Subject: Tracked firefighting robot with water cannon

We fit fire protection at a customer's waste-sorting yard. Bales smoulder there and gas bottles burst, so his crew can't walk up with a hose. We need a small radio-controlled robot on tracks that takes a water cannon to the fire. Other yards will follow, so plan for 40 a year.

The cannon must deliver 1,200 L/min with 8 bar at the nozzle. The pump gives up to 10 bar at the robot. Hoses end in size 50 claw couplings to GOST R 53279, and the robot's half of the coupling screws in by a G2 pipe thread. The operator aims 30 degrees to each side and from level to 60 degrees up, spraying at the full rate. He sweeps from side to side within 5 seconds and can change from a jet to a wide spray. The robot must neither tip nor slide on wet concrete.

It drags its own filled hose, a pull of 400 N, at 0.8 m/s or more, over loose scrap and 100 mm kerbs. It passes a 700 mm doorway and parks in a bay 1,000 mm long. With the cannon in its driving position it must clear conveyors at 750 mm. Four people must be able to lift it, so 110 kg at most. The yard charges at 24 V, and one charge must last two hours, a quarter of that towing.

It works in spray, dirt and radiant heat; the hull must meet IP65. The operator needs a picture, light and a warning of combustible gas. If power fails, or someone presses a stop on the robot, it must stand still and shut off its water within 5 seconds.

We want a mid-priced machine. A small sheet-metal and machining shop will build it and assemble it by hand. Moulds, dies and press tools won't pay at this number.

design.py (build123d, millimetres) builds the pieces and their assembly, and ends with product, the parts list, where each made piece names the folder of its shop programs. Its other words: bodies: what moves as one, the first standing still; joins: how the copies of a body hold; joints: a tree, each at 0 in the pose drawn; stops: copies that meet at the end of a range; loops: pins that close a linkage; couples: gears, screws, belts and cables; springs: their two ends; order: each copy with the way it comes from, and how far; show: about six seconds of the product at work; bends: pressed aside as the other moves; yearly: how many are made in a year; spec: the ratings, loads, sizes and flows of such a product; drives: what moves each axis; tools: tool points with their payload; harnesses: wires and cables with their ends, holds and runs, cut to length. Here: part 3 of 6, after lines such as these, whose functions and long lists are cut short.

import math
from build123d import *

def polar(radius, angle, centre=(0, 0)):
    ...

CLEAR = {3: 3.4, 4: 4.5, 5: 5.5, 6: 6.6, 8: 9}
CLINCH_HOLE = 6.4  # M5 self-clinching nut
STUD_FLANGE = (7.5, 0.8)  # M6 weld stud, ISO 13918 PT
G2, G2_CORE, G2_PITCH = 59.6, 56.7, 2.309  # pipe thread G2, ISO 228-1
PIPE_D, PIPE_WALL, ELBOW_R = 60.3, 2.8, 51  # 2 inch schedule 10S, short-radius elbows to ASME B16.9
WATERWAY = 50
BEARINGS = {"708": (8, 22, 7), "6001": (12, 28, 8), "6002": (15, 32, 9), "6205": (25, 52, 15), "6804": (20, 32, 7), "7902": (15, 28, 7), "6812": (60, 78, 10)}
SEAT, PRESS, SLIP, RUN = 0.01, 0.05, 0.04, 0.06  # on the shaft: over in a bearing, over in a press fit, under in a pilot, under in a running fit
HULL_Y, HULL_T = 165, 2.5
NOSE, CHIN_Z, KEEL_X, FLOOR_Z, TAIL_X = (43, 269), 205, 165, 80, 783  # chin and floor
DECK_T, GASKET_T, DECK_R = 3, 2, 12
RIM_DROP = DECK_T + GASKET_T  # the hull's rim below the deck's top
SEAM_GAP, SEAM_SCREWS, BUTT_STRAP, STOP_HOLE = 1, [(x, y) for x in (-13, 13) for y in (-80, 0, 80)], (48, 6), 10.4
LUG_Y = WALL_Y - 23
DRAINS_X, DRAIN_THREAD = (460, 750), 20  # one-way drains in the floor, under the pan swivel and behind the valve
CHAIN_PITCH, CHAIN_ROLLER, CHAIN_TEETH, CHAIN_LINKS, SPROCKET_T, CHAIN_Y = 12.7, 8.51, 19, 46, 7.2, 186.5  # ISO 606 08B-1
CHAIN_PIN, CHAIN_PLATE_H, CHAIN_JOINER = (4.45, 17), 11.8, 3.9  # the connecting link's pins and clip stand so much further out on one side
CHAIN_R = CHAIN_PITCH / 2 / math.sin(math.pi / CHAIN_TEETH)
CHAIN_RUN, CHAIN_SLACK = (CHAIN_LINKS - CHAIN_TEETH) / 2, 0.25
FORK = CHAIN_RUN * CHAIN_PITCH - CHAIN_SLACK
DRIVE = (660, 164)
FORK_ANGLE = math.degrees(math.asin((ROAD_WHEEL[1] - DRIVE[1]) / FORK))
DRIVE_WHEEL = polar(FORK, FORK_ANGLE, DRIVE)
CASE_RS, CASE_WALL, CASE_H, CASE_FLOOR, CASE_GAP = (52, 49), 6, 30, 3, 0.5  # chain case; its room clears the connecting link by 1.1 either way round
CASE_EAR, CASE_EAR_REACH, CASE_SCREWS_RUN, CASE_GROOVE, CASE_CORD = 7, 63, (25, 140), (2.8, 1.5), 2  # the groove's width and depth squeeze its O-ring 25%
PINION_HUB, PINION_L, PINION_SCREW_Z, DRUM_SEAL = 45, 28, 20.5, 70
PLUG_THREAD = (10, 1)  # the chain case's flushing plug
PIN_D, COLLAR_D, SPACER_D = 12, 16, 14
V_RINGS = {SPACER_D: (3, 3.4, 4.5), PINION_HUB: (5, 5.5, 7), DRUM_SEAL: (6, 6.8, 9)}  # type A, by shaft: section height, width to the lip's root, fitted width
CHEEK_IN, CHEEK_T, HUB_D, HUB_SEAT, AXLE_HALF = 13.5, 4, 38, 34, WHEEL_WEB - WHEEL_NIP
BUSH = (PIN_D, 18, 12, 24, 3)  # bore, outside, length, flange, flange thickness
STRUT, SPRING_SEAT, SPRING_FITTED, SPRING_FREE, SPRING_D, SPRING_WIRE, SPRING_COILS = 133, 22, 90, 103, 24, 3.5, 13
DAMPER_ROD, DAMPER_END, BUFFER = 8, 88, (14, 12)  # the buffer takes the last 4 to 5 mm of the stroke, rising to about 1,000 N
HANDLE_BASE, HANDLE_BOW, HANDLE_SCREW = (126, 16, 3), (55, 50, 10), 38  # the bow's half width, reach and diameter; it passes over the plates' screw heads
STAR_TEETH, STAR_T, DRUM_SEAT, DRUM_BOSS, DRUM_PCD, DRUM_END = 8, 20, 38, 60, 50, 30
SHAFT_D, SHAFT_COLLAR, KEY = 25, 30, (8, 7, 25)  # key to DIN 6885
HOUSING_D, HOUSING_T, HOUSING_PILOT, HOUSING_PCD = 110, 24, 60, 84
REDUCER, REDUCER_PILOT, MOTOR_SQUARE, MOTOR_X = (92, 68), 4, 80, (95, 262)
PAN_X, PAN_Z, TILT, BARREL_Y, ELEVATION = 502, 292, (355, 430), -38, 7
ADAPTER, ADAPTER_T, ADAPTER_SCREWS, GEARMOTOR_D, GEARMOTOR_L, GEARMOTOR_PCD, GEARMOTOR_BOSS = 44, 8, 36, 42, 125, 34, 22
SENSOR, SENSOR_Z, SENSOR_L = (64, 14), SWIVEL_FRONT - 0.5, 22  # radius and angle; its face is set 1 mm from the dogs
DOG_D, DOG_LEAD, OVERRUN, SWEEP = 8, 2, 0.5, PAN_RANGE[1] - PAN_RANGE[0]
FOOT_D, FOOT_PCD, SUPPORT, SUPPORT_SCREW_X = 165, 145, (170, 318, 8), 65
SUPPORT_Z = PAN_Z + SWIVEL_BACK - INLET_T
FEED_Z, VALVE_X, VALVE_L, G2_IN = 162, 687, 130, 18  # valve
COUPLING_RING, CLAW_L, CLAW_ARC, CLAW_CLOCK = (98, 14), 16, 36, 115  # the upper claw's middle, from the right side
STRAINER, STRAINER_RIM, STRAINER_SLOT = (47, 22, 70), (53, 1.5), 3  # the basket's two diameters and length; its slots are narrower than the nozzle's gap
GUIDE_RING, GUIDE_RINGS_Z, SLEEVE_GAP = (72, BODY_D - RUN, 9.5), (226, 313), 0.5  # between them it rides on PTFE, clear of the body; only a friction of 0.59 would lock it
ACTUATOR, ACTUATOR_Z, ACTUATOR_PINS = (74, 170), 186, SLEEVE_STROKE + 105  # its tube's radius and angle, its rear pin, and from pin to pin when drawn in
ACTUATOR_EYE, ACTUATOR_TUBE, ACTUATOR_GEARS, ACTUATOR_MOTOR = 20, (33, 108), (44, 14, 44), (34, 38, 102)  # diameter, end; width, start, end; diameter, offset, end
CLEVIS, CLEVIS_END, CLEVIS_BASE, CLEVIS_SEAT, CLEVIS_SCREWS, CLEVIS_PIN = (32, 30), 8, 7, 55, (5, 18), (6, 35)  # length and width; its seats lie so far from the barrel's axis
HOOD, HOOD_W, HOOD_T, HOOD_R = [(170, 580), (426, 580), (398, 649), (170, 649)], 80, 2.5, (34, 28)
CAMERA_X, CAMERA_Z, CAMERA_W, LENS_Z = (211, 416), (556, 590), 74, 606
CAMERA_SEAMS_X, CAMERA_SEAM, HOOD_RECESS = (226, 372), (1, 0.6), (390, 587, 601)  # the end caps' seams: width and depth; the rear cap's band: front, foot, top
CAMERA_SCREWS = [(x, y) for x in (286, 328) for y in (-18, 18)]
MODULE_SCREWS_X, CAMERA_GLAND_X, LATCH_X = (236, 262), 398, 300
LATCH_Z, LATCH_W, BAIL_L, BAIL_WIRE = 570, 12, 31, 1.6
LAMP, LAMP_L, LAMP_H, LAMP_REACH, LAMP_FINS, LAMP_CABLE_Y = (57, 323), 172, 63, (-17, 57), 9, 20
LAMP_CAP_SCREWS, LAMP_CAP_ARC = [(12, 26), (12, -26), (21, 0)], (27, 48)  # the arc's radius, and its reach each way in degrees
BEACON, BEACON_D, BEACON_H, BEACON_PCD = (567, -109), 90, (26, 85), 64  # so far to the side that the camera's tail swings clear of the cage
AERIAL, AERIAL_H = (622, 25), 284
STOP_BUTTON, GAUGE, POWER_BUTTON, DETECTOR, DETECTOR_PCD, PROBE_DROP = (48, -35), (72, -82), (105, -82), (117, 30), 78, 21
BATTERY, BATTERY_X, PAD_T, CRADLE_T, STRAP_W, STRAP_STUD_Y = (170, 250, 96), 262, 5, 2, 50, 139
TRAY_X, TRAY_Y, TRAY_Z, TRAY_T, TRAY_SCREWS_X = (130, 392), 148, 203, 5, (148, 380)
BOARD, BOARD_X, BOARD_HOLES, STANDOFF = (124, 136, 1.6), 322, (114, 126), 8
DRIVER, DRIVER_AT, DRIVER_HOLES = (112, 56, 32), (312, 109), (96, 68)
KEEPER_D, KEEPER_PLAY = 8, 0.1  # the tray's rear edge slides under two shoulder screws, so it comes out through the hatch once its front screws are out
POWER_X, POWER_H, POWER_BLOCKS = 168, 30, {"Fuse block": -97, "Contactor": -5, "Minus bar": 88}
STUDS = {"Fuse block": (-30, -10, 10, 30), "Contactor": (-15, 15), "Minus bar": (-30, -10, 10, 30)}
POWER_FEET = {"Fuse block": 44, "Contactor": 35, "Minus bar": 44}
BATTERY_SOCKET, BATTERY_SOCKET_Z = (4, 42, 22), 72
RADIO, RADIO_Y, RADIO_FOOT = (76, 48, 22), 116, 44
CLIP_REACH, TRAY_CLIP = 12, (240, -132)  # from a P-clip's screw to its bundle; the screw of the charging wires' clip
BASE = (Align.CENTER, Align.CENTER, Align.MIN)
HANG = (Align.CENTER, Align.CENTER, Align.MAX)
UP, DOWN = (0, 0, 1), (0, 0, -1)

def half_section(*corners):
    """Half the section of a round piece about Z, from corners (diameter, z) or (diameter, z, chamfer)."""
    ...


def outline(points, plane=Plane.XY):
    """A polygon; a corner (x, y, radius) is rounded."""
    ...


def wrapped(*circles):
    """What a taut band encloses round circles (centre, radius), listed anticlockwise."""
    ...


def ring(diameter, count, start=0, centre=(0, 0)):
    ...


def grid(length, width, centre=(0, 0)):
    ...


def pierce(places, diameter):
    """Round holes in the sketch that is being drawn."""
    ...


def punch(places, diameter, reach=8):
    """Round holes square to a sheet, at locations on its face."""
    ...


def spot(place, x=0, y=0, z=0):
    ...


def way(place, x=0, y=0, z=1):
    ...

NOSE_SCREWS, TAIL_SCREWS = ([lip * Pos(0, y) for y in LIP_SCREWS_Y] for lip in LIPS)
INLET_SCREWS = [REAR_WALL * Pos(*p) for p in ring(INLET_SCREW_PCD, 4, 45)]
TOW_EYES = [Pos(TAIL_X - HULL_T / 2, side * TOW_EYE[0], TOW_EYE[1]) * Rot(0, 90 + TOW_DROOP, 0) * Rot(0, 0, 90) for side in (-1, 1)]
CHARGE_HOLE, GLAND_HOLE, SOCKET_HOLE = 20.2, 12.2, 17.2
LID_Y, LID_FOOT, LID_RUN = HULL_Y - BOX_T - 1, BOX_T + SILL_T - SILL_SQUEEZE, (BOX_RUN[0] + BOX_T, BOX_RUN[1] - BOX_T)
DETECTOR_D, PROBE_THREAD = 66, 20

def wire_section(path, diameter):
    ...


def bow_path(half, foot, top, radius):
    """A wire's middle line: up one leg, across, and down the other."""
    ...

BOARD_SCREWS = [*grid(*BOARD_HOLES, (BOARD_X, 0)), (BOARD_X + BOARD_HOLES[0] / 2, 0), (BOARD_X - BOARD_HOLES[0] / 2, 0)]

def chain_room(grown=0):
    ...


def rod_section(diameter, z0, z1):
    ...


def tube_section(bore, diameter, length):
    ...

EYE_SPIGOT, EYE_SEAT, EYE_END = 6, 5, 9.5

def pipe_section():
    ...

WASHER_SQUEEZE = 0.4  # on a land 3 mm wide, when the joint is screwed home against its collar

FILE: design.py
def make_camera_catch():
    """A toggle catch, shut; z points out of the body's side and y up."""
    half, out = (LATCH_W + BAIL_WIRE) / 2 + 1.5, (HOOD_W - CAMERA_W) / 2 + BAIL_WIRE / 2 + 0.4
    with BuildPart() as catch:
        extrude(outline([(-8, 0), (8, 0), (8, 7, 3), (-12, 7, 8), (-19, 5.5), (-19, 4.5), (-8, 4.5)], Plane.YZ), LATCH_W / 2, both=True)  # foot and lever
        extrude(outline([(-LATCH_W / 2 - 3, -8), (LATCH_W / 2 + 3, -8), (LATCH_W / 2 + 3, 11, 4), (-LATCH_W / 2 - 3, 11, 4)]), 1.2)  # back plate
        with BuildLine(Plane.XY.offset(out)) as bail:
            FilletPolyline((1, 0), (half, 0), (half, BAIL_L), (-half, BAIL_L), (-half, 0), (-1, 0), radius=BAIL_WIRE)
        with BuildSketch(Plane((1, 0, out), z_dir=(1, 0, 0))):
            Circle(BAIL_WIRE / 2)
        sweep(path=bail.line)
    return catch.part


MODULE_SQUARE, WINDOW_D, WINDOW_T = 42, 50, 3


def make_camera_body():
    (front, rear), (floor, seam), wall = CAMERA_X, CAMERA_Z, 3
    with BuildPart() as body:
        half = CAMERA_W / 2
        extrude(outline([(front, -half), (rear, -half, 26), (rear, half, 26), (front, half)], Plane.XY.offset(floor)), seam - floor)
        fillet([e for e in body.edges().group_by(Axis.Z)[0] if e.center().X > front + 1], 6)
        with BuildSketch(*[Plane.YZ.offset(x) for x in CAMERA_SEAMS_X]):
            with Locations((0, seam)):
                Rectangle(2 * CAMERA_W, 2 * CAMERA_W)
                RectangleRounded(CAMERA_W - 2 * CAMERA_SEAM[1], 2 * (seam - floor - CAMERA_SEAM[1]), 6 - CAMERA_SEAM[1], mode=Mode.SUBTRACT)
        extrude(amount=CAMERA_SEAM[0] / 2, both=True, mode=Mode.SUBTRACT)
        crown = HOOD[2][1] - HOOD_T - 0.5
        extrude(outline([(-half, seam), (half, seam), (half, crown, 25), (-half, crown, 25)], Plane.YZ.offset(front)), CAMERA_SEAMS_X[0] - CAMERA_SEAM[0] / 2 - front)  # front cap
        half -= wall
        extrude(outline([(front + 2 * wall, -half), (rear - wall, -half, 23), (rear - wall, half, 23), (front + 2 * wall, half)], Plane.XY.offset(floor + wall)), seam - floor - wall, mode=Mode.SUBTRACT)
        extrude(outline([(-half, seam), (half, seam), (half, crown - wall, 22), (-half, crown - wall, 22)], Plane.YZ.offset(front + 2 * wall)), 20, mode=Mode.SUBTRACT)
        with Locations(*[(*p, floor + wall) for p in CAMERA_SCREWS]):
            Cylinder(6, 11, align=BASE)
        with Locations(*[(x, 0, floor + wall) for x in MODULE_SCREWS_X]):
            Cylinder(6.5, LENS_Z - MODULE_SQUARE / 2 - floor - wall, align=BASE)
        with Locations(*[(x, 0, floor) for x in MODULE_SCREWS_X]):
            Cylinder(3.5, LENS_Z - MODULE_SQUARE / 2 - floor - 4, align=BASE, mode=Mode.SUBTRACT)
            Cylinder(CLEAR[3] / 2, LENS_Z - floor, align=BASE, mode=Mode.SUBTRACT)
        with Locations(*[(*p, floor) for p in CAMERA_SCREWS]):
            Cylinder(2, 11, align=BASE, mode=Mode.SUBTRACT)
        punch([Pos(CAMERA_GLAND_X, 0, floor)], GLAND_HOLE)
        punch([Pos(CAMERA_GLAND_X + 2, side * 15, floor) for side in (-1, 1)], 3)  # drains
        with Locations(Location((front, 0, LENS_Z), (0, 90, 0))):
            Cylinder(WINDOW_D / 2 + 1, WINDOW_T, align=BASE, mode=Mode.SUBTRACT)
            Cylinder(WINDOW_D / 2 - 5, 2 * wall, align=BASE, mode=Mode.SUBTRACT)
    return body.part


# ======== Bought parts
HEADS = {"Cap": {3: (5.5, 3, 2.5), 4: (7, 4, 3), 5: (8.5, 5, 4), 6: (10, 6, 5), 8: (13, 8, 6)},  # diameter, height, socket
         "Button": {3: (5.7, 1.65, 2), 4: (7.6, 2.2, 2.5), 5: (9.5, 2.75, 3), 6: (10.5, 3.3, 4), 8: (14, 4.4, 5)},
         "Countersunk": {4: (8.96, 0, 2.5), 5: (11.2, 0, 3), 8: (17.92, 0, 5)}, "Set": {4: (4, 0, 2), 6: (6, 0, 3)}}
STANDARD = {"Cap": "ISO4762", "Button": "ISO7380", "Countersunk": "ISO10642", "Set": "ISO4026"}
HEXAGON_HEADS = {5: (8, 3.5), 6: (10, 4)}  # across flats, height
RINGS = {"Washer M5": (5.3, 10, 1), "End washer": (6.6, 22, 2), "Wedge washer": (6.5, 13.5, 2.5), "Limit dog": (4.3, DOG_D, 12),
         "Gasket stop": (5.3, STOP_HOLE - 0.4, GASKET_T), "Penny washer M5": (5.3, 20, 3), "Large washer M6": (6.4, 18, 1.6),
         "Bonded seal M5": (5.7, 10, 1), "Bonded seal M8": (8.7, 14, 1), "Sealing ring": (10.2, 14, 1), "Bump buffer": (DAMPER_ROD - 0.3, *BUFFER)}
LOCK_NUTS = {5: (8, 4.7, 6.2), 6: (10, 5.2, 7)}  # across flats, hexagon's height, whole height
PANEL_NUTS, PANEL_NUT_T = {8: (1, 13), 12: (1.5, 15), 16: (1, 19), 17: (1, 21), 20: (1, 24), 22: (1, 25)}, 3  # pitch, across flats
O_RINGS = [(55, 2), (100, 2), (59, 3), (66, 3), (69, 3)]


def hexagon(across, z=0):
    with BuildSketch(Plane.XY.offset(z)) as sketch:
        RegularPolygon(across / 2, 6, major_radius=False)
    return sketch.sketch


def make_screw(kind, d, length):
    head, high, socket = HEADS[kind][d]
    top = {"Cap": [(d, 0), (head, 0), (head, high, d / 10)], "Countersunk": [(d, (d - head) / 2), (head, 0)], "Set": [(d, 0)],
           "Button": [(d, 0), (head, 0), (head, 0.15 * high), (0.85 * head, 0.55 * high), (0.5 * head, high)]}[kind]
    with BuildPart() as screw:
        revolve(half_section((0, -length), (d, -length, d / 10), *top, (0, high)), Axis.Z)
        extrude(hexagon(socket, high), -0.4 * d, mode=Mode.SUBTRACT)
    return screw.part


def make_wheel_screw():
    screw = make_screw("Button", 8, 12)
    with BuildPart() as flanged:
        add(screw)
        Cylinder(8.9, 1.1, align=BASE)
    return flanged.part


def make_hexagon_screw(d, length):
    across, high = HEXAGON_HEADS[d]
    with BuildPart() as screw:
        revolve(half_section((0, -length), (d, -length, d / 10), (d, 0), (0, 0)), Axis.Z)
        extrude(hexagon(across), high)
    return screw.part


def make_shoulder_screw():
    """It stands on its shoulder."""
    neck = TRAY_T + KEEPER_PLAY
    with BuildPart() as screw:
        revolve(half_section((0, -9), (6, -9, 0.6), (6, 0), (KEEPER_D, 0), (KEEPER_D, neck), (13, neck), (13, neck + 3.1, 0.6), (0, neck + 3.1)), Axis.Z)
        with Locations((0, 0, neck + 3.1)):
            Box(13, 1.6, 3, mode=Mode.SUBTRACT)
    return screw.part


def make_dowel(d, length):
    with BuildPart() as dowel:
        revolve(half_section((0, 0), (d, 0, d / 10), (d, length, d / 10), (0, length)), Axis.Z)
    return dowel.part


def make_lock_nut(d):
    across, body, high = LOCK_NUTS[d]
    with BuildPart() as nut:
        extrude(hexagon(across), body)
        revolve(half_section((0, body), (0.94 * across, body), (0.8 * across, high), (0, high)), Axis.Z)
        Hole(d / 2)
    return nut.part


def make_panel_nut(d):
    with BuildPart() as nut:
        extrude(hexagon(PANEL_NUTS[d][1]), PANEL_NUT_T)
        Hole(d / 2)
    return nut.part


def make_plain_ring(bore, diameter, high):
    with BuildPart() as washer:
        Cylinder(diameter / 2, high, align=BASE)
        Hole(bore / 2)
    return washer.part


def make_clinch_nut():
    with BuildPart() as nut:
        revolve(half_section((5, -0.9), (CLINCH_HOLE, -0.9), (CLINCH_HOLE, 0), (8.7, 0), (8.7, 2), (5, 2)), Axis.Z)
    return nut.part


def make_weld_stud():
    with BuildPart() as stud:
        Cylinder(3, 12, align=BASE)
        Cylinder(STUD_FLANGE[0] / 2, STUD_FLANGE[1], align=BASE)
    return stud.part


def make_standoff():
    with BuildPart() as standoff:
        extrude(hexagon(5.5), STANDOFF)
        Cylinder(1.5, 5, align=HANG)
        with Locations((0, 0, STANDOFF)):
            Cylinder(1.5, 6, align=HANG, mode=Mode.SUBTRACT)
    return standoff.part

def make_inner_ring(number):
    bore, outside, width = BEARINGS[number]
    with BuildPart() as inner:
        revolve(tube_section(bore, bore + 0.32 * (outside - bore), width), Axis.Z)
    return inner.part


def make_outer_ring(number):
    """With the balls and seals."""
    bore, outside, width = BEARINGS[number]
    inside, lip = bore + 0.32 * (outside - bore) + 0.1, outside - 0.3 * (outside - bore)
    with BuildPart() as outer:
        revolve(half_section((inside, 0.4), (lip, 0.4), (lip, 0), (outside, 0, 0.3), (outside, width, 0.3), (lip, width), (lip, width - 0.4), (inside, width - 0.4)), Axis.Z)
    return outer.part


def make_o_ring(bore, cord):
    with BuildPart() as seal:
        Torus((bore + cord) / 2, cord / 2)
    return seal.part


def make_bush():
    bore, outside, length, flange, thick = BUSH
    with BuildPart() as bush:
        revolve(half_section((bore, thick - length), (outside, thick - length, 0.4), (outside, 0), (flange, 0), (flange, thick), (bore, thick, 0.4)), Axis.Z)
    return bush.part


def make_key(width, height, length):
    with BuildPart() as key:
        with BuildSketch():
            SlotOverall(length, width)
        extrude(amount=height)
    return key.part


def make_circlip():
    with BuildPart() as clip:
        with BuildSketch():
            with Locations((0, 1.2)):
                Circle(33.1)
            with Locations((0, -31)):
                RectangleRounded(16, 8, 2)
            Circle(28.5, mode=Mode.SUBTRACT)
            Rectangle(6, 40, align=(Align.CENTER, Align.MAX), mode=Mode.SUBTRACT)
            pierce([(-5.5, -32.5), (5.5, -32.5)], 2.5)
        extrude(amount=2)
    return clip.part


def make_shaft_seal():
    with BuildPart() as seal:
        revolve(half_section((SHAFT_COLLAR, 0), (47, 0), (47, 7, 0.5), (44, 7), (44, 2), (34, 2), (34, 6), (SHAFT_COLLAR, 6)), Axis.Z)
    return seal.part


def make_grease_nipple():
    with BuildPart() as nipple:
        revolve(half_section((0, -5), (6, -5), (6, 3), (4, 5), (6.5, 7.5), (4, 10), (0, 10)), Axis.Z)
        extrude(hexagon(7), 3)
    return nipple.part


def make_damper():
    with BuildPart() as damper:
        revolve(half_section((0, 0), (14, 0), (14, SPRING_SEAT - 4), (SPRING_D, SPRING_SEAT - 4), (SPRING_D, SPRING_SEAT), (16, SPRING_SEAT), (16, DAMPER_END, 1),
                             (DAMPER_ROD + 0.1, DAMPER_END), (DAMPER_ROD + 0.1, 36), (0, 36)), Axis.Z)
        Cylinder(9.5, 2 * CHEEK_IN - 1, rotation=(90, 0, 0))
        Cylinder(PIN_D / 2, 2 * CHEEK_IN, rotation=(90, 0, 0), mode=Mode.SUBTRACT)
    return damper.part


ROD_THREAD = SPRING_SEAT + SPRING_FITTED - EYE_SPIGOT


def make_damper_rod():
    with BuildPart() as rod:
        revolve(rod_section(DAMPER_ROD, 50, ROD_THREAD + 10), Axis.Z)
    return rod.part


def sprocket_teeth(phase):
    seat = CHAIN_ROLLER / 2 + 0.15
    gap = wrapped(((CHAIN_R, 0), seat), ((CHAIN_R + 5, 0), seat + 1.5))
    with BuildSketch() as teeth:
        Circle(CHAIN_R + 2.6)
        with PolarLocations(0, CHAIN_TEETH, phase):
            add(gap, mode=Mode.SUBTRACT)
    return teeth.sketch


def make_chain_pinion():
    with BuildPart() as pinion:
        extrude(sprocket_teeth(0), SPROCKET_T / 2, both=True)
        Cylinder(PINION_HUB / 2, PINION_L - SPROCKET_T / 2, align=BASE)
        Hole(SHAFT_D / 2)
        Box(SHAFT_D / 2 + 3.3, KEY[0], 60, align=(Align.MIN, Align.CENTER, Align.CENTER), mode=Mode.SUBTRACT)
        with Locations(Location((0, 0, PINION_SCREW_Z), (-90, 0, 0))):
            Cylinder(3, 30, align=BASE, mode=Mode.SUBTRACT)
    return pinion.part


def make_chain_wheel():
    with BuildPart() as wheel:
        with BuildSketch():
            add(sprocket_teeth(180))
            Circle(DRUM_SEAT / 2, mode=Mode.SUBTRACT)
            pierce(ring(DRUM_PCD, 4), CLEAR[6])
        extrude(amount=SPROCKET_T / 2, both=True)
        chamfer(wheel.edges().filter_by(GeomType.CIRCLE).filter_by(lambda e: abs(e.radius - DRUM_SEAT / 2) < 0.01), 0.5)
    return wheel.part


def chain_pins():
    """Anticlockwise round the pinion, along the lower run, round the wheel and back."""
    step, pins = 360 / CHAIN_TEETH, []
    for k in range(CHAIN_LINKS):
        half, s = divmod(k + (-90 - FORK_ANGLE) / step % 1, CHAIN_LINKS / 2)
        centre, start = (DRIVE_WHEEL, FORK_ANGLE - 90) if half else (DRIVE, FORK_ANGLE + 90)
        on_wheel = min(s, CHAIN_TEETH / 2)
        pins.append(polar((s - on_wheel) * FORK / CHAIN_RUN, start - 90, polar(CHAIN_R, start + on_wheel * step, centre)))
    return pins


def make_chain():
    # The link plates are drawn as two bands
    (pin, length), pins = CHAIN_PIN, chain_pins()
    joiner = pins[CHAIN_LINKS // 3:][:2]
    with BuildPart() as chain:
        with BuildSketch(Plane.XY.offset(3.9), Plane.XY.offset(-7.2)):
            add(wrapped((DRIVE, CHAIN_R + CHAIN_PLATE_H / 2), (DRIVE_WHEEL, CHAIN_R + CHAIN_PLATE_H / 2)))
            add(wrapped((DRIVE, CHAIN_R - CHAIN_PLATE_H / 2), (DRIVE_WHEEL, CHAIN_R - CHAIN_PLATE_H / 2)), mode=Mode.SUBTRACT)
        extrude(amount=3.3)
        with Locations(*pins):
            Cylinder(CHAIN_ROLLER / 2, 8)
            Cylinder(pin / 2, length)
        with Locations(*joiner):
            Cylinder(pin / 2, length / 2 + CHAIN_JOINER, align=BASE)
        with BuildSketch(Plane.XY.offset(length / 2)):
            add(wrapped(*((p, pin) for p in joiner)))
        extrude(amount=1)  # spring clip
    return chain.part


def make_case_ring():
    """An O-ring, as it lies in the chain case's groove."""
    path = chain_room(CASE_WALL / 2).wire()
    with BuildPart() as seal:
        with BuildSketch(Plane(path @ 0, z_dir=path % 0)):
            Circle(CASE_CORD / 2)
        sweep(path=path)
    return seal.part


def make_v_ring(shaft):
    """It is stretched on its shaft; its lip presses on the face at z = 0, follows the eccentric, and lifts to let spare grease out."""
    high, root, fitted = V_RINGS[shaft]
    bore, outside, foot = 0.97 * shaft, shaft + 2 * high, fitted - root
    with BuildPart() as seal:
        revolve(half_section((bore, foot), (outside - 1, -0.3), (outside, 0.5), (shaft + high / 2, foot + root / 4), (outside, foot + root / 3), (outside - 2, fitted), (bore, fitted)), Axis.Z)
    return seal.part


def make_carrying_handle():
    """Folded down, and drawn in one with its hinges; z points away from its plate and y up."""
    (length, high, thick), (half, reach, rod) = HANDLE_BASE, HANDLE_BOW
    path = bow_path(half, 0, reach, 12).moved(Pos(0, 0, rod) * Rot(90, 0, 0))
    with BuildPart() as handle:
        Box(length, high, thick, align=BASE)
        with Locations(*[(k * half, 0) for k in (-1, 1)]):
            Box(high, high, rod + 6, align=BASE)
        sweep(wire_section(path, rod), path)
        punch([Pos(k * HANDLE_SCREW, 0) for k in (-1, 1)], CLEAR[5])
    return handle.part


def make_case_plug():
    d = PLUG_THREAD[0]
    with BuildPart() as plug:
        revolve(half_section((0, -8), (d, -8, 0.6), (d, 0), (14, 0), (14, 3, 0.5), (0, 3)), Axis.Z)
        extrude(hexagon(5, 3), -5, mode=Mode.SUBTRACT)
    return plug.part


def make_drive_reducer():
    """The flange face is z = 0; the motor lies toward -x."""
    square, width = REDUCER
    with BuildPart() as case:
        with BuildSketch():
            RectangleRounded(square, square, 14)
        extrude(amount=-width)
        Cylinder(BEARINGS["6205"][1] / 2 - 0.02, REDUCER_PILOT, align=BASE)
        with Locations(Location((-MOTOR_X[0], 0, -width / 2), (0, 90, 0))):
            Cylinder(width / 2 - 1, MOTOR_X[0] - square / 2 + 4, align=BASE)  # planetary stage
        Hole(20.1)
        with Locations((0, 0, -width / 2)):
            Cylinder(30.1, 20.2, mode=Mode.SUBTRACT)
        with Locations(*ring(HOUSING_PCD, 4, 45)):
            Hole(CLEAR[6] / 2)
    return case.part


def make_reducer_output():
    with BuildPart() as hollow:
        Cylinder(20, REDUCER[1], align=HANG)
        with Locations((0, 0, -REDUCER[1] / 2)):
            Cylinder(30, 20)  # bevel wheel
        Hole(SHAFT_D / 2)
        Box(SHAFT_D / 2 + 3.3, KEY[0], 3 * REDUCER[1], align=(Align.MIN, Align.CENTER, Align.CENTER), mode=Mode.SUBTRACT)
    return hollow.part


LEAD_BOX = (30, 50, 20)


def make_drive_motor():
    """Motor, brake and encoder in a row along -x, with the lead box on top."""
    length = MOTOR_X[1] - MOTOR_X[0]
    with BuildPart() as motor:
        for start, size, radius, run in ((0, MOTOR_SQUARE, 8, 12), (12, MOTOR_SQUARE - 2, 18, 92), (104, MOTOR_SQUARE, 12, 38), (142, MOTOR_SQUARE - 12, 28, length - 142)):
            with BuildSketch(Plane.YZ.offset(-start)):
                RectangleRounded(size, size, radius)
            extrude(amount=-run)
        with Locations((-30, 0, MOTOR_SQUARE / 2 - 2)):
            Box(*LEAD_BOX, align=BASE)
    return motor.part


def make_elbow():
    """From the origin along +z, bending toward +x."""
    with BuildPart() as elbow:
        revolve(pipe_section(), Axis((ELBOW_R, 0, 0), (0, 1, 0)), 90)
    return elbow.part


VALVE_DRIVE = (112, 70, 66)


def make_valve_body():
    with BuildPart() as valve:
        extrude(hexagon(70).rotate(Axis.Y, 90), VALVE_L / 2, both=True)
        Cylinder(45, 76, rotation=(0, 90, 0))
        Cylinder(16, 60, align=BASE)
        with BuildSketch(Plane.XY.offset(56)):
            RectangleRounded(*VALVE_DRIVE[:2], 10)
        extrude(amount=VALVE_DRIVE[2])  # actuator, with its return spring
        Sphere(38.05, mode=Mode.SUBTRACT)
        Cylinder(7.05, 70, align=BASE, mode=Mode.SUBTRACT)
        Cylinder(WATERWAY / 2, VALVE_L, rotation=(0, 90, 0), mode=Mode.SUBTRACT)
        with Locations(*[(k * VALVE_L / 2, 0) for k in (-1, 1)]):
            Cylinder(G2 / 2, 2 * G2_IN + 4, rotation=(0, 90, 0), mode=Mode.SUBTRACT)
    return valve.part


def make_valve_ball():
    with BuildPart() as ball:
        Sphere(38)
        Cylinder(7, 69, align=BASE)
        Cylinder(WATERWAY / 2, VALVE_L, rotation=(0, 90, 0), mode=Mode.SUBTRACT)
    return ball.part


COUPLING_IN = G2_IN + WASHER_SQUEEZE


def make_hose_coupling():
    """Claw coupling of size 50 to GOST R 53279."""
    across, face = COUPLING_RING
    tip = face + CLAW_L
    with BuildPart() as coupling:
        revolve(half_section((WATERWAY, -COUPLING_IN), (G2, -COUPLING_IN, 1), (G2, 0), (across, 0, 2), (across, face, 1), (78, face), (78, face - 8), (66, face - 8), (66, face - 1), (WATERWAY, face - 1)), Axis.Z)
        claw = half_section((84, face - 1), (96, face - 1), (96, tip, 2), (76, tip), (76, tip - 6), (84, tip - 6))
        for half in (0, 180):
            revolve(claw.rotate(Axis.Z, CLAW_CLOCK + half - CLAW_ARC / 2), Axis.Z, CLAW_ARC)
    return coupling.part


def make_strainer():
    """A wedge-wire basket, with more open area than the waterway. It lifts out once the hose coupling is unscrewed."""
    (large, small, length), (rim, rim_t), wall = STRAINER, STRAINER_RIM, 1.5
    with BuildPart() as basket:
        revolve(half_section((large - 2 * wall, 0), (rim, 0), (rim, -rim_t), (large, -rim_t), (small, -length), (0, -length), (0, wall - length), (small - 2 * wall, wall - length)), Axis.Z)
        with Locations(*[(0, 0, -z) for z in range(5, length - 3, STRAINER_SLOT + 2)]):
            Cylinder(rim / 2, STRAINER_SLOT, mode=Mode.SUBTRACT)
        rib = half_section((large - wall, -1), (large + wall, -1), (small + wall, 0.5 - length), (small - wall, 0.5 - length))
        for angle in range(45, 360, 90):
            extrude(rib.rotate(Axis.Z, angle), wall / 2, both=True)
    return basket.part


def make_gear_motor():
    with BuildPart() as motor:
        revolve(half_section((0, -GEARMOTOR_L), (GEARMOTOR_D, -GEARMOTOR_L, 1), (GEARMOTOR_D, -51), (GEARMOTOR_D - 1, -50.5), (GEARMOTOR_D, -50), (GEARMOTOR_D, 0, 0.4),
                             (GEARMOTOR_BOSS - SLIP, 0), (GEARMOTOR_BOSS - SLIP, 2.5), (8.1, 2.5), (8.1, -8), (0, -8)), Axis.Z)
        with Locations(*ring(GEARMOTOR_PCD, 4)):
            Cylinder(2, 9, align=HANG, mode=Mode.SUBTRACT)
    return motor.part


def make_gear_motor_shaft():
    with BuildPart() as shaft:
        revolve(rod_section(7.98, -7.5, 25), Axis.Z)
        with Locations((7, 0, 9)):
            Box(8, 8, 16, align=BASE, mode=Mode.SUBTRACT)
    return shaft.part


def make_limit_switch():
    with BuildPart() as switch:
        Cylinder(4, SENSOR_L, align=HANG)
    return switch.part


def make_actuator():
    """About its rear pin, which lies along y; the motor stands beside the tube."""
    (tube, end), (wide, start, top), (motor, offset, tail) = ACTUATOR_TUBE, ACTUATOR_GEARS, ACTUATOR_MOTOR
    with BuildPart() as case:
        with BuildSketch(Plane.XY.offset(start)):
            SlotCenterPoint((0, offset / 2), (0, offset), wide)
        extrude(amount=top - start)
        fillet(case.edges().filter_by(Plane.XY), 2.5)
        Box(ACTUATOR_EYE, ACTUATOR_EYE, start, align=BASE)
        Cylinder(ACTUATOR_EYE / 2, ACTUATOR_EYE, rotation=(90, 0, 0))
        revolve(half_section((ACTUATOR_EYE + 0.1, top), (tube, top), (tube, end - 14), (tube + 3, end - 14), (tube + 3, end, 1), (ACTUATOR_EYE + 0.1, end)), Axis.Z)
        with Locations((0, offset, top)):
            Cylinder(motor / 2, tail - top, align=BASE)
        punch([Rot(90, 0, 0)], CLEVIS_PIN[0] + 0.1, ACTUATOR_EYE)
    return case.part


def make_actuator_rod():
    with BuildPart() as rod:
        revolve(rod_section(ACTUATOR_EYE, ACTUATOR_GEARS[2], ACTUATOR_PINS + ACTUATOR_EYE / 2), Axis.Z)
        punch([Location((0, 0, ACTUATOR_PINS), (90, 0, 0))], CLEVIS_PIN[0] + 0.1, ACTUATOR_EYE)
    return rod.part


E_CLIP, PIN_GRIP = (5, 11, 0.7), CLEVIS[1] + 0.3  # DIN 6799: groove, outside, thickness


def make_clevis_pin():
    """Its head stands on z = 0."""
    d, length, (groove, _, thick) = CLEVIS_PIN[0] - SLIP, CLEVIS_PIN[1], E_CLIP
    with BuildPart() as pin:
        revolve(half_section((0, -length), (d, -length, 0.8), (d, -PIN_GRIP - thick - 0.05), (groove, -PIN_GRIP - thick - 0.05), (groove, -PIN_GRIP), (d, -PIN_GRIP),
                             (d, 0), (10, 0), (10, 2, 0.5), (0, 2)), Axis.Z)
    return pin.part


def make_e_clip():
    groove, outside, thick = E_CLIP
    with BuildPart() as clip:
        with BuildSketch():
            Circle(outside / 2)
            Circle(groove / 2, mode=Mode.SUBTRACT)
            Rectangle(outside, 0.82 * groove, align=(Align.MIN, Align.CENTER), mode=Mode.SUBTRACT)
        extrude(amount=thick)
    return clip.part


def make_guide_ring():
    """Slit, so that it opens to go into its groove."""
    bore, outside, wide = GUIDE_RING
    with BuildPart() as band:
        Cylinder(outside / 2, wide)
        Hole(bore / 2)
        Box(outside, 2, wide, align=(Align.MIN, Align.CENTER, Align.CENTER), mode=Mode.SUBTRACT)
    return band.part


MODULE_X = (228, 292)


def make_camera_module():
    with BuildPart() as module:
        with Locations((sum(MODULE_X) / 2, 0, LENS_Z)):
            Box(MODULE_X[1] - MODULE_X[0], MODULE_SQUARE, MODULE_SQUARE)
        with Locations(Location((MODULE_X[0], 0, LENS_Z), (0, -90, 0))):
            Cylinder(16, 10, align=BASE)
        with Locations(*[(x, 0, LENS_Z - MODULE_SQUARE / 2) for x in MODULE_SCREWS_X]):
            Cylinder(1.5, 6, align=BASE, mode=Mode.SUBTRACT)
    return module.part


def make_camera_window():
    with BuildPart() as pane:
        Cylinder(WINDOW_D / 2, WINDOW_T, align=BASE)
    return pane.part


def make_lamp():
    """About its pivot bolts; it shines toward -x."""
    (front, rear), half = LAMP_REACH, LAMP_H / 2
    with BuildPart() as lamp:
        extrude(outline([(front, -half, 2), (rear, -half, half - 1), (rear, half, half - 1), (front, half, 2)], Plane.XZ), LAMP_L / 2, both=True)
        with BuildSketch(Plane.XZ):
            with Locations((rear - half, 0)):
                with PolarLocations(half, LAMP_FINS, -72, 162):
                    Rectangle(16, 4)
            with Locations(*[(x, k * half) for x in (-4, 6, 16) for k in (-1, 1)]):
                Rectangle(4, 10)
        extrude(amount=LAMP_L / 2 - 6, both=True, mode=Mode.SUBTRACT)  # between the fins
        with Locations((front, 0, 0)):
            Box(6, LAMP_L - 14, LAMP_H - 12, mode=Mode.SUBTRACT)
        with Locations((rear - half, LAMP_CABLE_Y, half - 2)):
            Cylinder(5, 8, align=BASE)  # cable outlet
        with BuildSketch(*[Plane.XZ.offset(side * LAMP_L / 2) for side in (-1, 1)]):
            with Locations(*LAMP_CAP_SCREWS):
                Circle(3.5)
                Circle(2.75, mode=Mode.SUBTRACT)
                RegularPolygon(1.4, 6)
            SlotArc(Edge.make_three_point_arc(*(polar(LAMP_CAP_ARC[0], k * LAMP_CAP_ARC[1]) for k in (-1, 0, 1))), 2)
        extrude(amount=1.5, both=True, mode=Mode.SUBTRACT)  # the end caps' sunk screws, and the groove round their pivots
        punch([Location((0, k * LAMP_L / 2, 0), (90, 0, 0)) for k in (-1, 1)], 8, 15)
    return lamp.part


def make_lamp_lens():
    with BuildPart() as lens:
        with Locations((LAMP_REACH[0] + 1.5, 0, 0)):
            Box(3, LAMP_L - 14, LAMP_H - 12)
    return lens.part


def make_beacon_base():
    with BuildPart() as base:
        Cylinder(BEACON_D / 2, BEACON_H[0], align=BASE)
        with Locations(*ring(BEACON_PCD, 3, 90)):
            Cylinder(2, 12, align=BASE, mode=Mode.SUBTRACT)
    return base.part


def make_beacon_lens():
    """Smooth outside, with its prisms inside."""
    (low, top), r = BEACON_H, BEACON_D / 2
    prisms = [(r - 7 if k % 2 else r - 5, z) for k, z in enumerate(range(top - 10, low + 9, -3))]
    with BuildPart() as lens:
        revolve(outline([(r - 5, low), (r, low), (r, low + 8), (r - 1, low + 9), (r - 2, top, 6), (0, top), (0, top - 2), (r - 5, top - 2, 4), *prisms], Plane.XZ), Axis.Z)
    return lens.part


def make_aerial():
    with BuildPart() as aerial:
        revolve(half_section((0, -12), (12, -12), (12, 0), (34, 0), (34, 3, 1), (22, 3), (22, 8), (15, 14), (13, 44), (2.5, 52), (2.5, 88), (9, 94), (9, 136), (2.5, 144), (2, AERIAL_H), (0, AERIAL_H)), Axis.Z)
    return aerial.part


GLAND_H = 21


def make_gland():
    with BuildPart() as gland:
        revolve(half_section((0, -8), (12, -8), (12, 7), (15, 7), (15, GLAND_H, 3), (0, GLAND_H)), Axis.Z)
        extrude(hexagon(15), 4)
        Hole(2.6)
    return gland.part


def make_vent():
    with BuildPart() as vent:
        revolve(half_section((0, -8), (12, -8), (12, 0), (20, 0), (20, 6, 2), (0, 6)), Axis.Z)
    return vent.part


def make_drain_valve():
    """Its flange lies on the floor inside; a flap in its bore lets water out and none in."""
    with BuildPart() as drain:
        revolve(half_section((14, -8), (DRAIN_THREAD, -8, 0.5), (DRAIN_THREAD, 0), (26, 0), (25, 1), (14, 1), (14, -2), (0, -2), (0, -4), (14, -4)), Axis.Z)
    return drain.part


def panel_section(thread, deep, collar, high):
    return half_section((0, -deep), (thread, -deep), (thread, 0), (collar, 0), (collar, high, 1), (0, high))


def make_monitor_socket():
    with BuildPart() as socket:
        revolve(panel_section(17, 12, 22, 4), Axis.Z)
        Cylinder(8.5, 12, align=BASE)
    return socket.part


PLUG_H, PLUG_REACH = 27, 24


def make_monitor_plug():
    with BuildPart() as plug:
        revolve(half_section((17, 4), (22, 4), (22, 17), (19, 17), (19, PLUG_H + 9, 4), (0, PLUG_H + 9), (0, 12.5), (17, 12.5)), Axis.Z)
        with Locations(Location((0, 0, PLUG_H), (0, 90, 0))):
            Cylinder(7, PLUG_REACH, align=BASE)
    return plug.part


def make_stop_button():
    with BuildPart() as button:
        revolve(panel_section(16, 28, 22, 13), Axis.Z)
    return button.part


def make_stop_head():
    with BuildPart() as head:
        revolve(half_section((0, 13), (16, 13), (16, 18), (30, 21), (30, 25), (18, 27), (0, 27)), Axis.Z)
    return head.part


def make_panel_fitting():
    with BuildPart() as fitting:
        revolve(panel_section(22, 22, 31, 5), Axis.Z)
        with Locations((0, 0, 5)):
            Cylinder(11.5, 1.6, mode=Mode.SUBTRACT)
    return fitting.part


def make_charge_socket():
    with BuildPart() as socket:
        revolve(panel_section(20, 16, 30, 8), Axis.Z)
    return socket.part


DETECTOR_DEEP, DETECTOR_NECK = 36, 12


def make_gas_detector():
    with BuildPart() as case:
        revolve(panel_section(DETECTOR_D, DETECTOR_DEEP, 86, DETECTOR_NECK), Axis.Z)
        with Locations(*ring(DETECTOR_PCD, 3, 60)):
            Cylinder(2, 9, align=BASE, mode=Mode.SUBTRACT)
        punch([Location((DETECTOR_D / 2, 0, -PROBE_DROP), (0, 90, 0))], PROBE_THREAD, 14)
    return case.part


def make_detector_cap():
    top = DETECTOR_NECK + 24
    with BuildPart() as cap:
        revolve(outline([(0, DETECTOR_NECK), (45, DETECTOR_NECK), (45, top, 4), (24, top), (24, top - 4), (0, top - 4)], Plane.XZ), Axis.Z)
        with BuildSketch(Plane.XY.offset(top)):
            with PolarLocations(33, 6):
                RectangleRounded(14, 20, 4)
        extrude(amount=6)  # spanner lugs
    return cap.part


PROBE_IN = LID_RUN[1] - DETECTOR[0] - DETECTOR_D / 2 + 12


def make_gas_probe():
    with BuildPart() as probe:
        revolve(half_section((0, -PROBE_IN), (PROBE_THREAD, -PROBE_IN), (PROBE_THREAD, 0), (30, 0), (30, 34), (20, 42), (0, 42)), Axis.Z)
    return probe.part


def make_battery():
    with BuildPart() as pack:
        Box(*BATTERY, align=BASE)
        fillet(pack.edges().filter_by(Axis.X), 3)
        with Locations((-(BATTERY[0] + BATTERY_SOCKET[0]) / 2, 0, BATTERY_SOCKET_Z)):
            Box(*BATTERY_SOCKET)
    return pack.part


FOOT_T = 3


def foot_plate(length, width, holes):
    with BuildSketch() as plate:
        RectangleRounded(length, width, 3)
        pierce(holes, CLEAR[4])
    return plate.sketch


def make_servo_driver():
    with BuildPart() as driver:
        extrude(foot_plate(DRIVER[0], DRIVER_HOLES[1] + 10, grid(*DRIVER_HOLES)), FOOT_T)
        Box(*DRIVER, align=BASE)
    return driver.part


def make_power_block(name, width):
    """Fuse block, contactor or bus bar, with its M6 studs on top."""
    foot = POWER_FEET[name]
    with BuildPart() as block:
        extrude(foot_plate(width, 2 * foot + 10, [(0, -foot), (0, foot)]), FOOT_T)
        with BuildSketch():
            RectangleRounded(width, 2 * foot - 12, width / 4)
        extrude(amount=POWER_H)
        with Locations(*[(0, y, POWER_H) for y in STUDS[name]]):
            Cylinder(3, 12, align=BASE)
    return block.part


def make_radio():
    with BuildPart() as radio:
        extrude(foot_plate(2 * RADIO_FOOT + 10, RADIO[1], [(-RADIO_FOOT, 0), (RADIO_FOOT, 0)]), FOOT_T)
        Box(*RADIO, align=BASE)
    return radio.part


CLIP_T, CLIP_BUNDLES = 1.5, (3.8, 6, 7, 10)


def make_p_clip(bundle):
    """The screw is at the origin; the bundle runs along y."""
    with BuildPart() as clip:
        with BuildSketch(Plane.XZ):
            with Locations((CLIP_REACH, bundle / 2 + CLIP_T)):
                Circle(bundle / 2 + CLIP_T)
            with Locations((-6, 0)):
                Rectangle(CLIP_REACH + 6, 2 * CLIP_T, align=(Align.MIN, Align.MIN))
            pierce([(CLIP_REACH, bundle / 2 + CLIP_T)], bundle)
        extrude(amount=6, both=True)
        Hole(CLEAR[4] / 2)
    return clip.part


TIE_T, TIE_BUNDLE = 1.3, 8.6
TIE_REACH = (PIPE_D + TIE_BUNDLE) / 2 + TIE_T


def make_pipe_tie():
    with BuildPart() as tie:
        with BuildSketch():
            Circle(PIPE_D / 2 + TIE_T)
            with Locations((TIE_REACH, 0)):
                Circle(TIE_BUNDLE / 2 + TIE_T)
                Rectangle(TIE_BUNDLE, TIE_BUNDLE + 4, align=(Align.MAX, Align.CENTER))
            pierce([(0, 0)], PIPE_D)
            pierce([(TIE_REACH, 0)], TIE_BUNDLE)
        extrude(amount=2.4, both=True)
    return tie.part


def make_control_board():
    with BuildPart() as board:
        with BuildSketch():
            Rectangle(*BOARD[:2])
            pierce([(x - BOARD_X, y) for x, y in BOARD_SCREWS], 3.2)
        extrude(amount=BOARD[2])
    return board.part


# ======== Where each copy sits, what it moves with, and the order of assembly
# Every screw in metal is set with medium thread locker, which also seals the open threads of clinch nuts and butt strap; it is not listed as a join
# Each screw through a hull side has a bonded seal under its head, or lies blind inside a bearing housing's O-ring
# The inner plates are bedded on jointing compound round the bearing housings, which closes the chain cases on that side; it is not listed as a join
# Fittings in hull, deck and lid, and the beacon, sit on the thin seals that they are sold with; these are not drawn
PLACES, BODIES, SCREWS = {}, {"hull": []}, {}
JOINS, JOINTS, STOPS, LOOPS, COUPLES, SPRINGS, BENDS, DRIVES = [], [], [], [], [], [], [], []
FLIP, ALONG, ACROSS = Rot(180, 0, 0), (1, 0, 0), (0, 1, 0)


def frame(origin, z, x):
    return Location(Plane(origin, x_dir=x, z_dir=z))


def mouth(hole, out=0):
    """At a hole's mouth, with z pointing out of it."""
    return Location(Plane(hole["at"], z_dir=-Vector(hole["along"]))) * Pos(0, 0, out)


def lifted(places, height):
    return [place * Pos(0, 0, height) for place in places]


def beneath(places, depth):
    return [place * Pos(0, 0, -depth) * FLIP for place in places]


def hinge(name, on, place, axis=None, **words):
    JOINTS.append({"name": name, "type": "hinge", "on": on, "moves": name, "at": spot(place), "axis": axis or way(place), **words})


class Bench:
    """A sub-assembly and its steps. A copy comes in along its own z, unless another of its own directions is given."""

    def __init__(self, name, body="hull"):
        self.name, self.body, self.steps = name, body, []

    def copy(self, piece, place, body=None):
        PLACES.setdefault(piece, []).append(place)
        name = f"{piece}-{len(PLACES[piece])}"
        BODIES.setdefault(body or self.body, []).append(name)
        return name

    def put(self, piece, place, comes=UP, travel=40, body=None, **joins):
        name = self.copy(piece, place, body)
        if isinstance(comes, str):
            self.steps.append({"put": [name], "in_place": comes})
        elif isinstance(comes, list):
            self.steps.append({"put": [name], "path": [tuple(Vector(spot(place, *move)) - Vector(spot(place))) for move in comes]})
        else:
            self.steps.append({"put": [name], "from": way(place, *comes), "travel": travel})
        for how, others in joins.items():
            JOINS.extend([name, other, how] for other in ([others] if isinstance(others, str) else others))
        return name

    def each(self, piece, places, *how, **words):
        return [self.put(piece, place, *how, **words) for place in places]

    def also(self, piece, place, body=None):
        """A further part of the bought unit that was put last."""
        self.steps[-1]["put"].append(self.copy(piece, place, body))
        return self.steps[-1]["put"][-1]

    def screws(self, kind, d, length, places, body=None, room=15):
        piece = f"{kind} screw M{d}x{length}"
        SCREWS[piece] = {"bought": f"{STANDARD[kind]} M{d}x{length}", "finish": "stainless steel"}
        return self.each(piece, places, travel=length + room, body=body)

    def sealed_screws(self, d, length, places, room=15):
        self.each(f"Bonded seal M{d}", places, travel=room)
        self.screws("Button", d, length, lifted(places, RINGS[f"Bonded seal M{d}"][2]), room=room)

    def bearing(self, number, place, housing, inner_body, travel=40, body=None):
        self.put(f"Bearing {number} outer", place, travel=travel, body=body, **({"press": housing} if housing else {}))
        return self.also(f"Bearing {number} inner", place, inner_body)

    def mount(self, bench, *moves):
        """Brings in another sub-assembly; the moves lead from its place outward."""
        self.steps += [{"group": bench.name, "steps": bench.steps}, {"put": [f"@{bench.name}"], "path": [tuple(move) for move in moves]}]


def hull_weldment(robot):
    belly = robot.put("Belly", Pos())
    robot.each("Clinch nut", beneath(NOSE_SCREWS + TAIL_SCREWS, RIM_DROP + HULL_T) + beneath(INLET_SCREWS, HULL_T), travel=15, press=belly)
    for side in (-1, 1):
        wall = robot.put("Hull side", frame((0, side * (HULL_Y - HULL_T / 2), 0), (0, -1, 0), ALONG), (0, 0, -side), weld=belly)
        seats = [*((x, TRAY_Z - TRAY_T) for x in TRAY_SCREWS_X), *((PAN_X + k * SUPPORT_SCREW_X, SUPPORT_Z - SUPPORT[2]) for k in (-1, 1))]
        robot.each("Hull lug", [frame((x, side * LUG_Y, z), UP, (side, 0, 0)) for x, z in seats], travel=160, weld=wall)
    robot.each("Tow eye", TOW_EYES, weld=belly)  # TIG with 309L filler, all round each leg; the eyes are masked when the hull is coated
    robot.put("Battery cradle", Pos(BATTERY_X, 0, FLOOR_Z + HULL_T), travel=280, weld=belly)
    robot.each("Weld stud", STRAP_STUDS, travel=280, weld=belly)
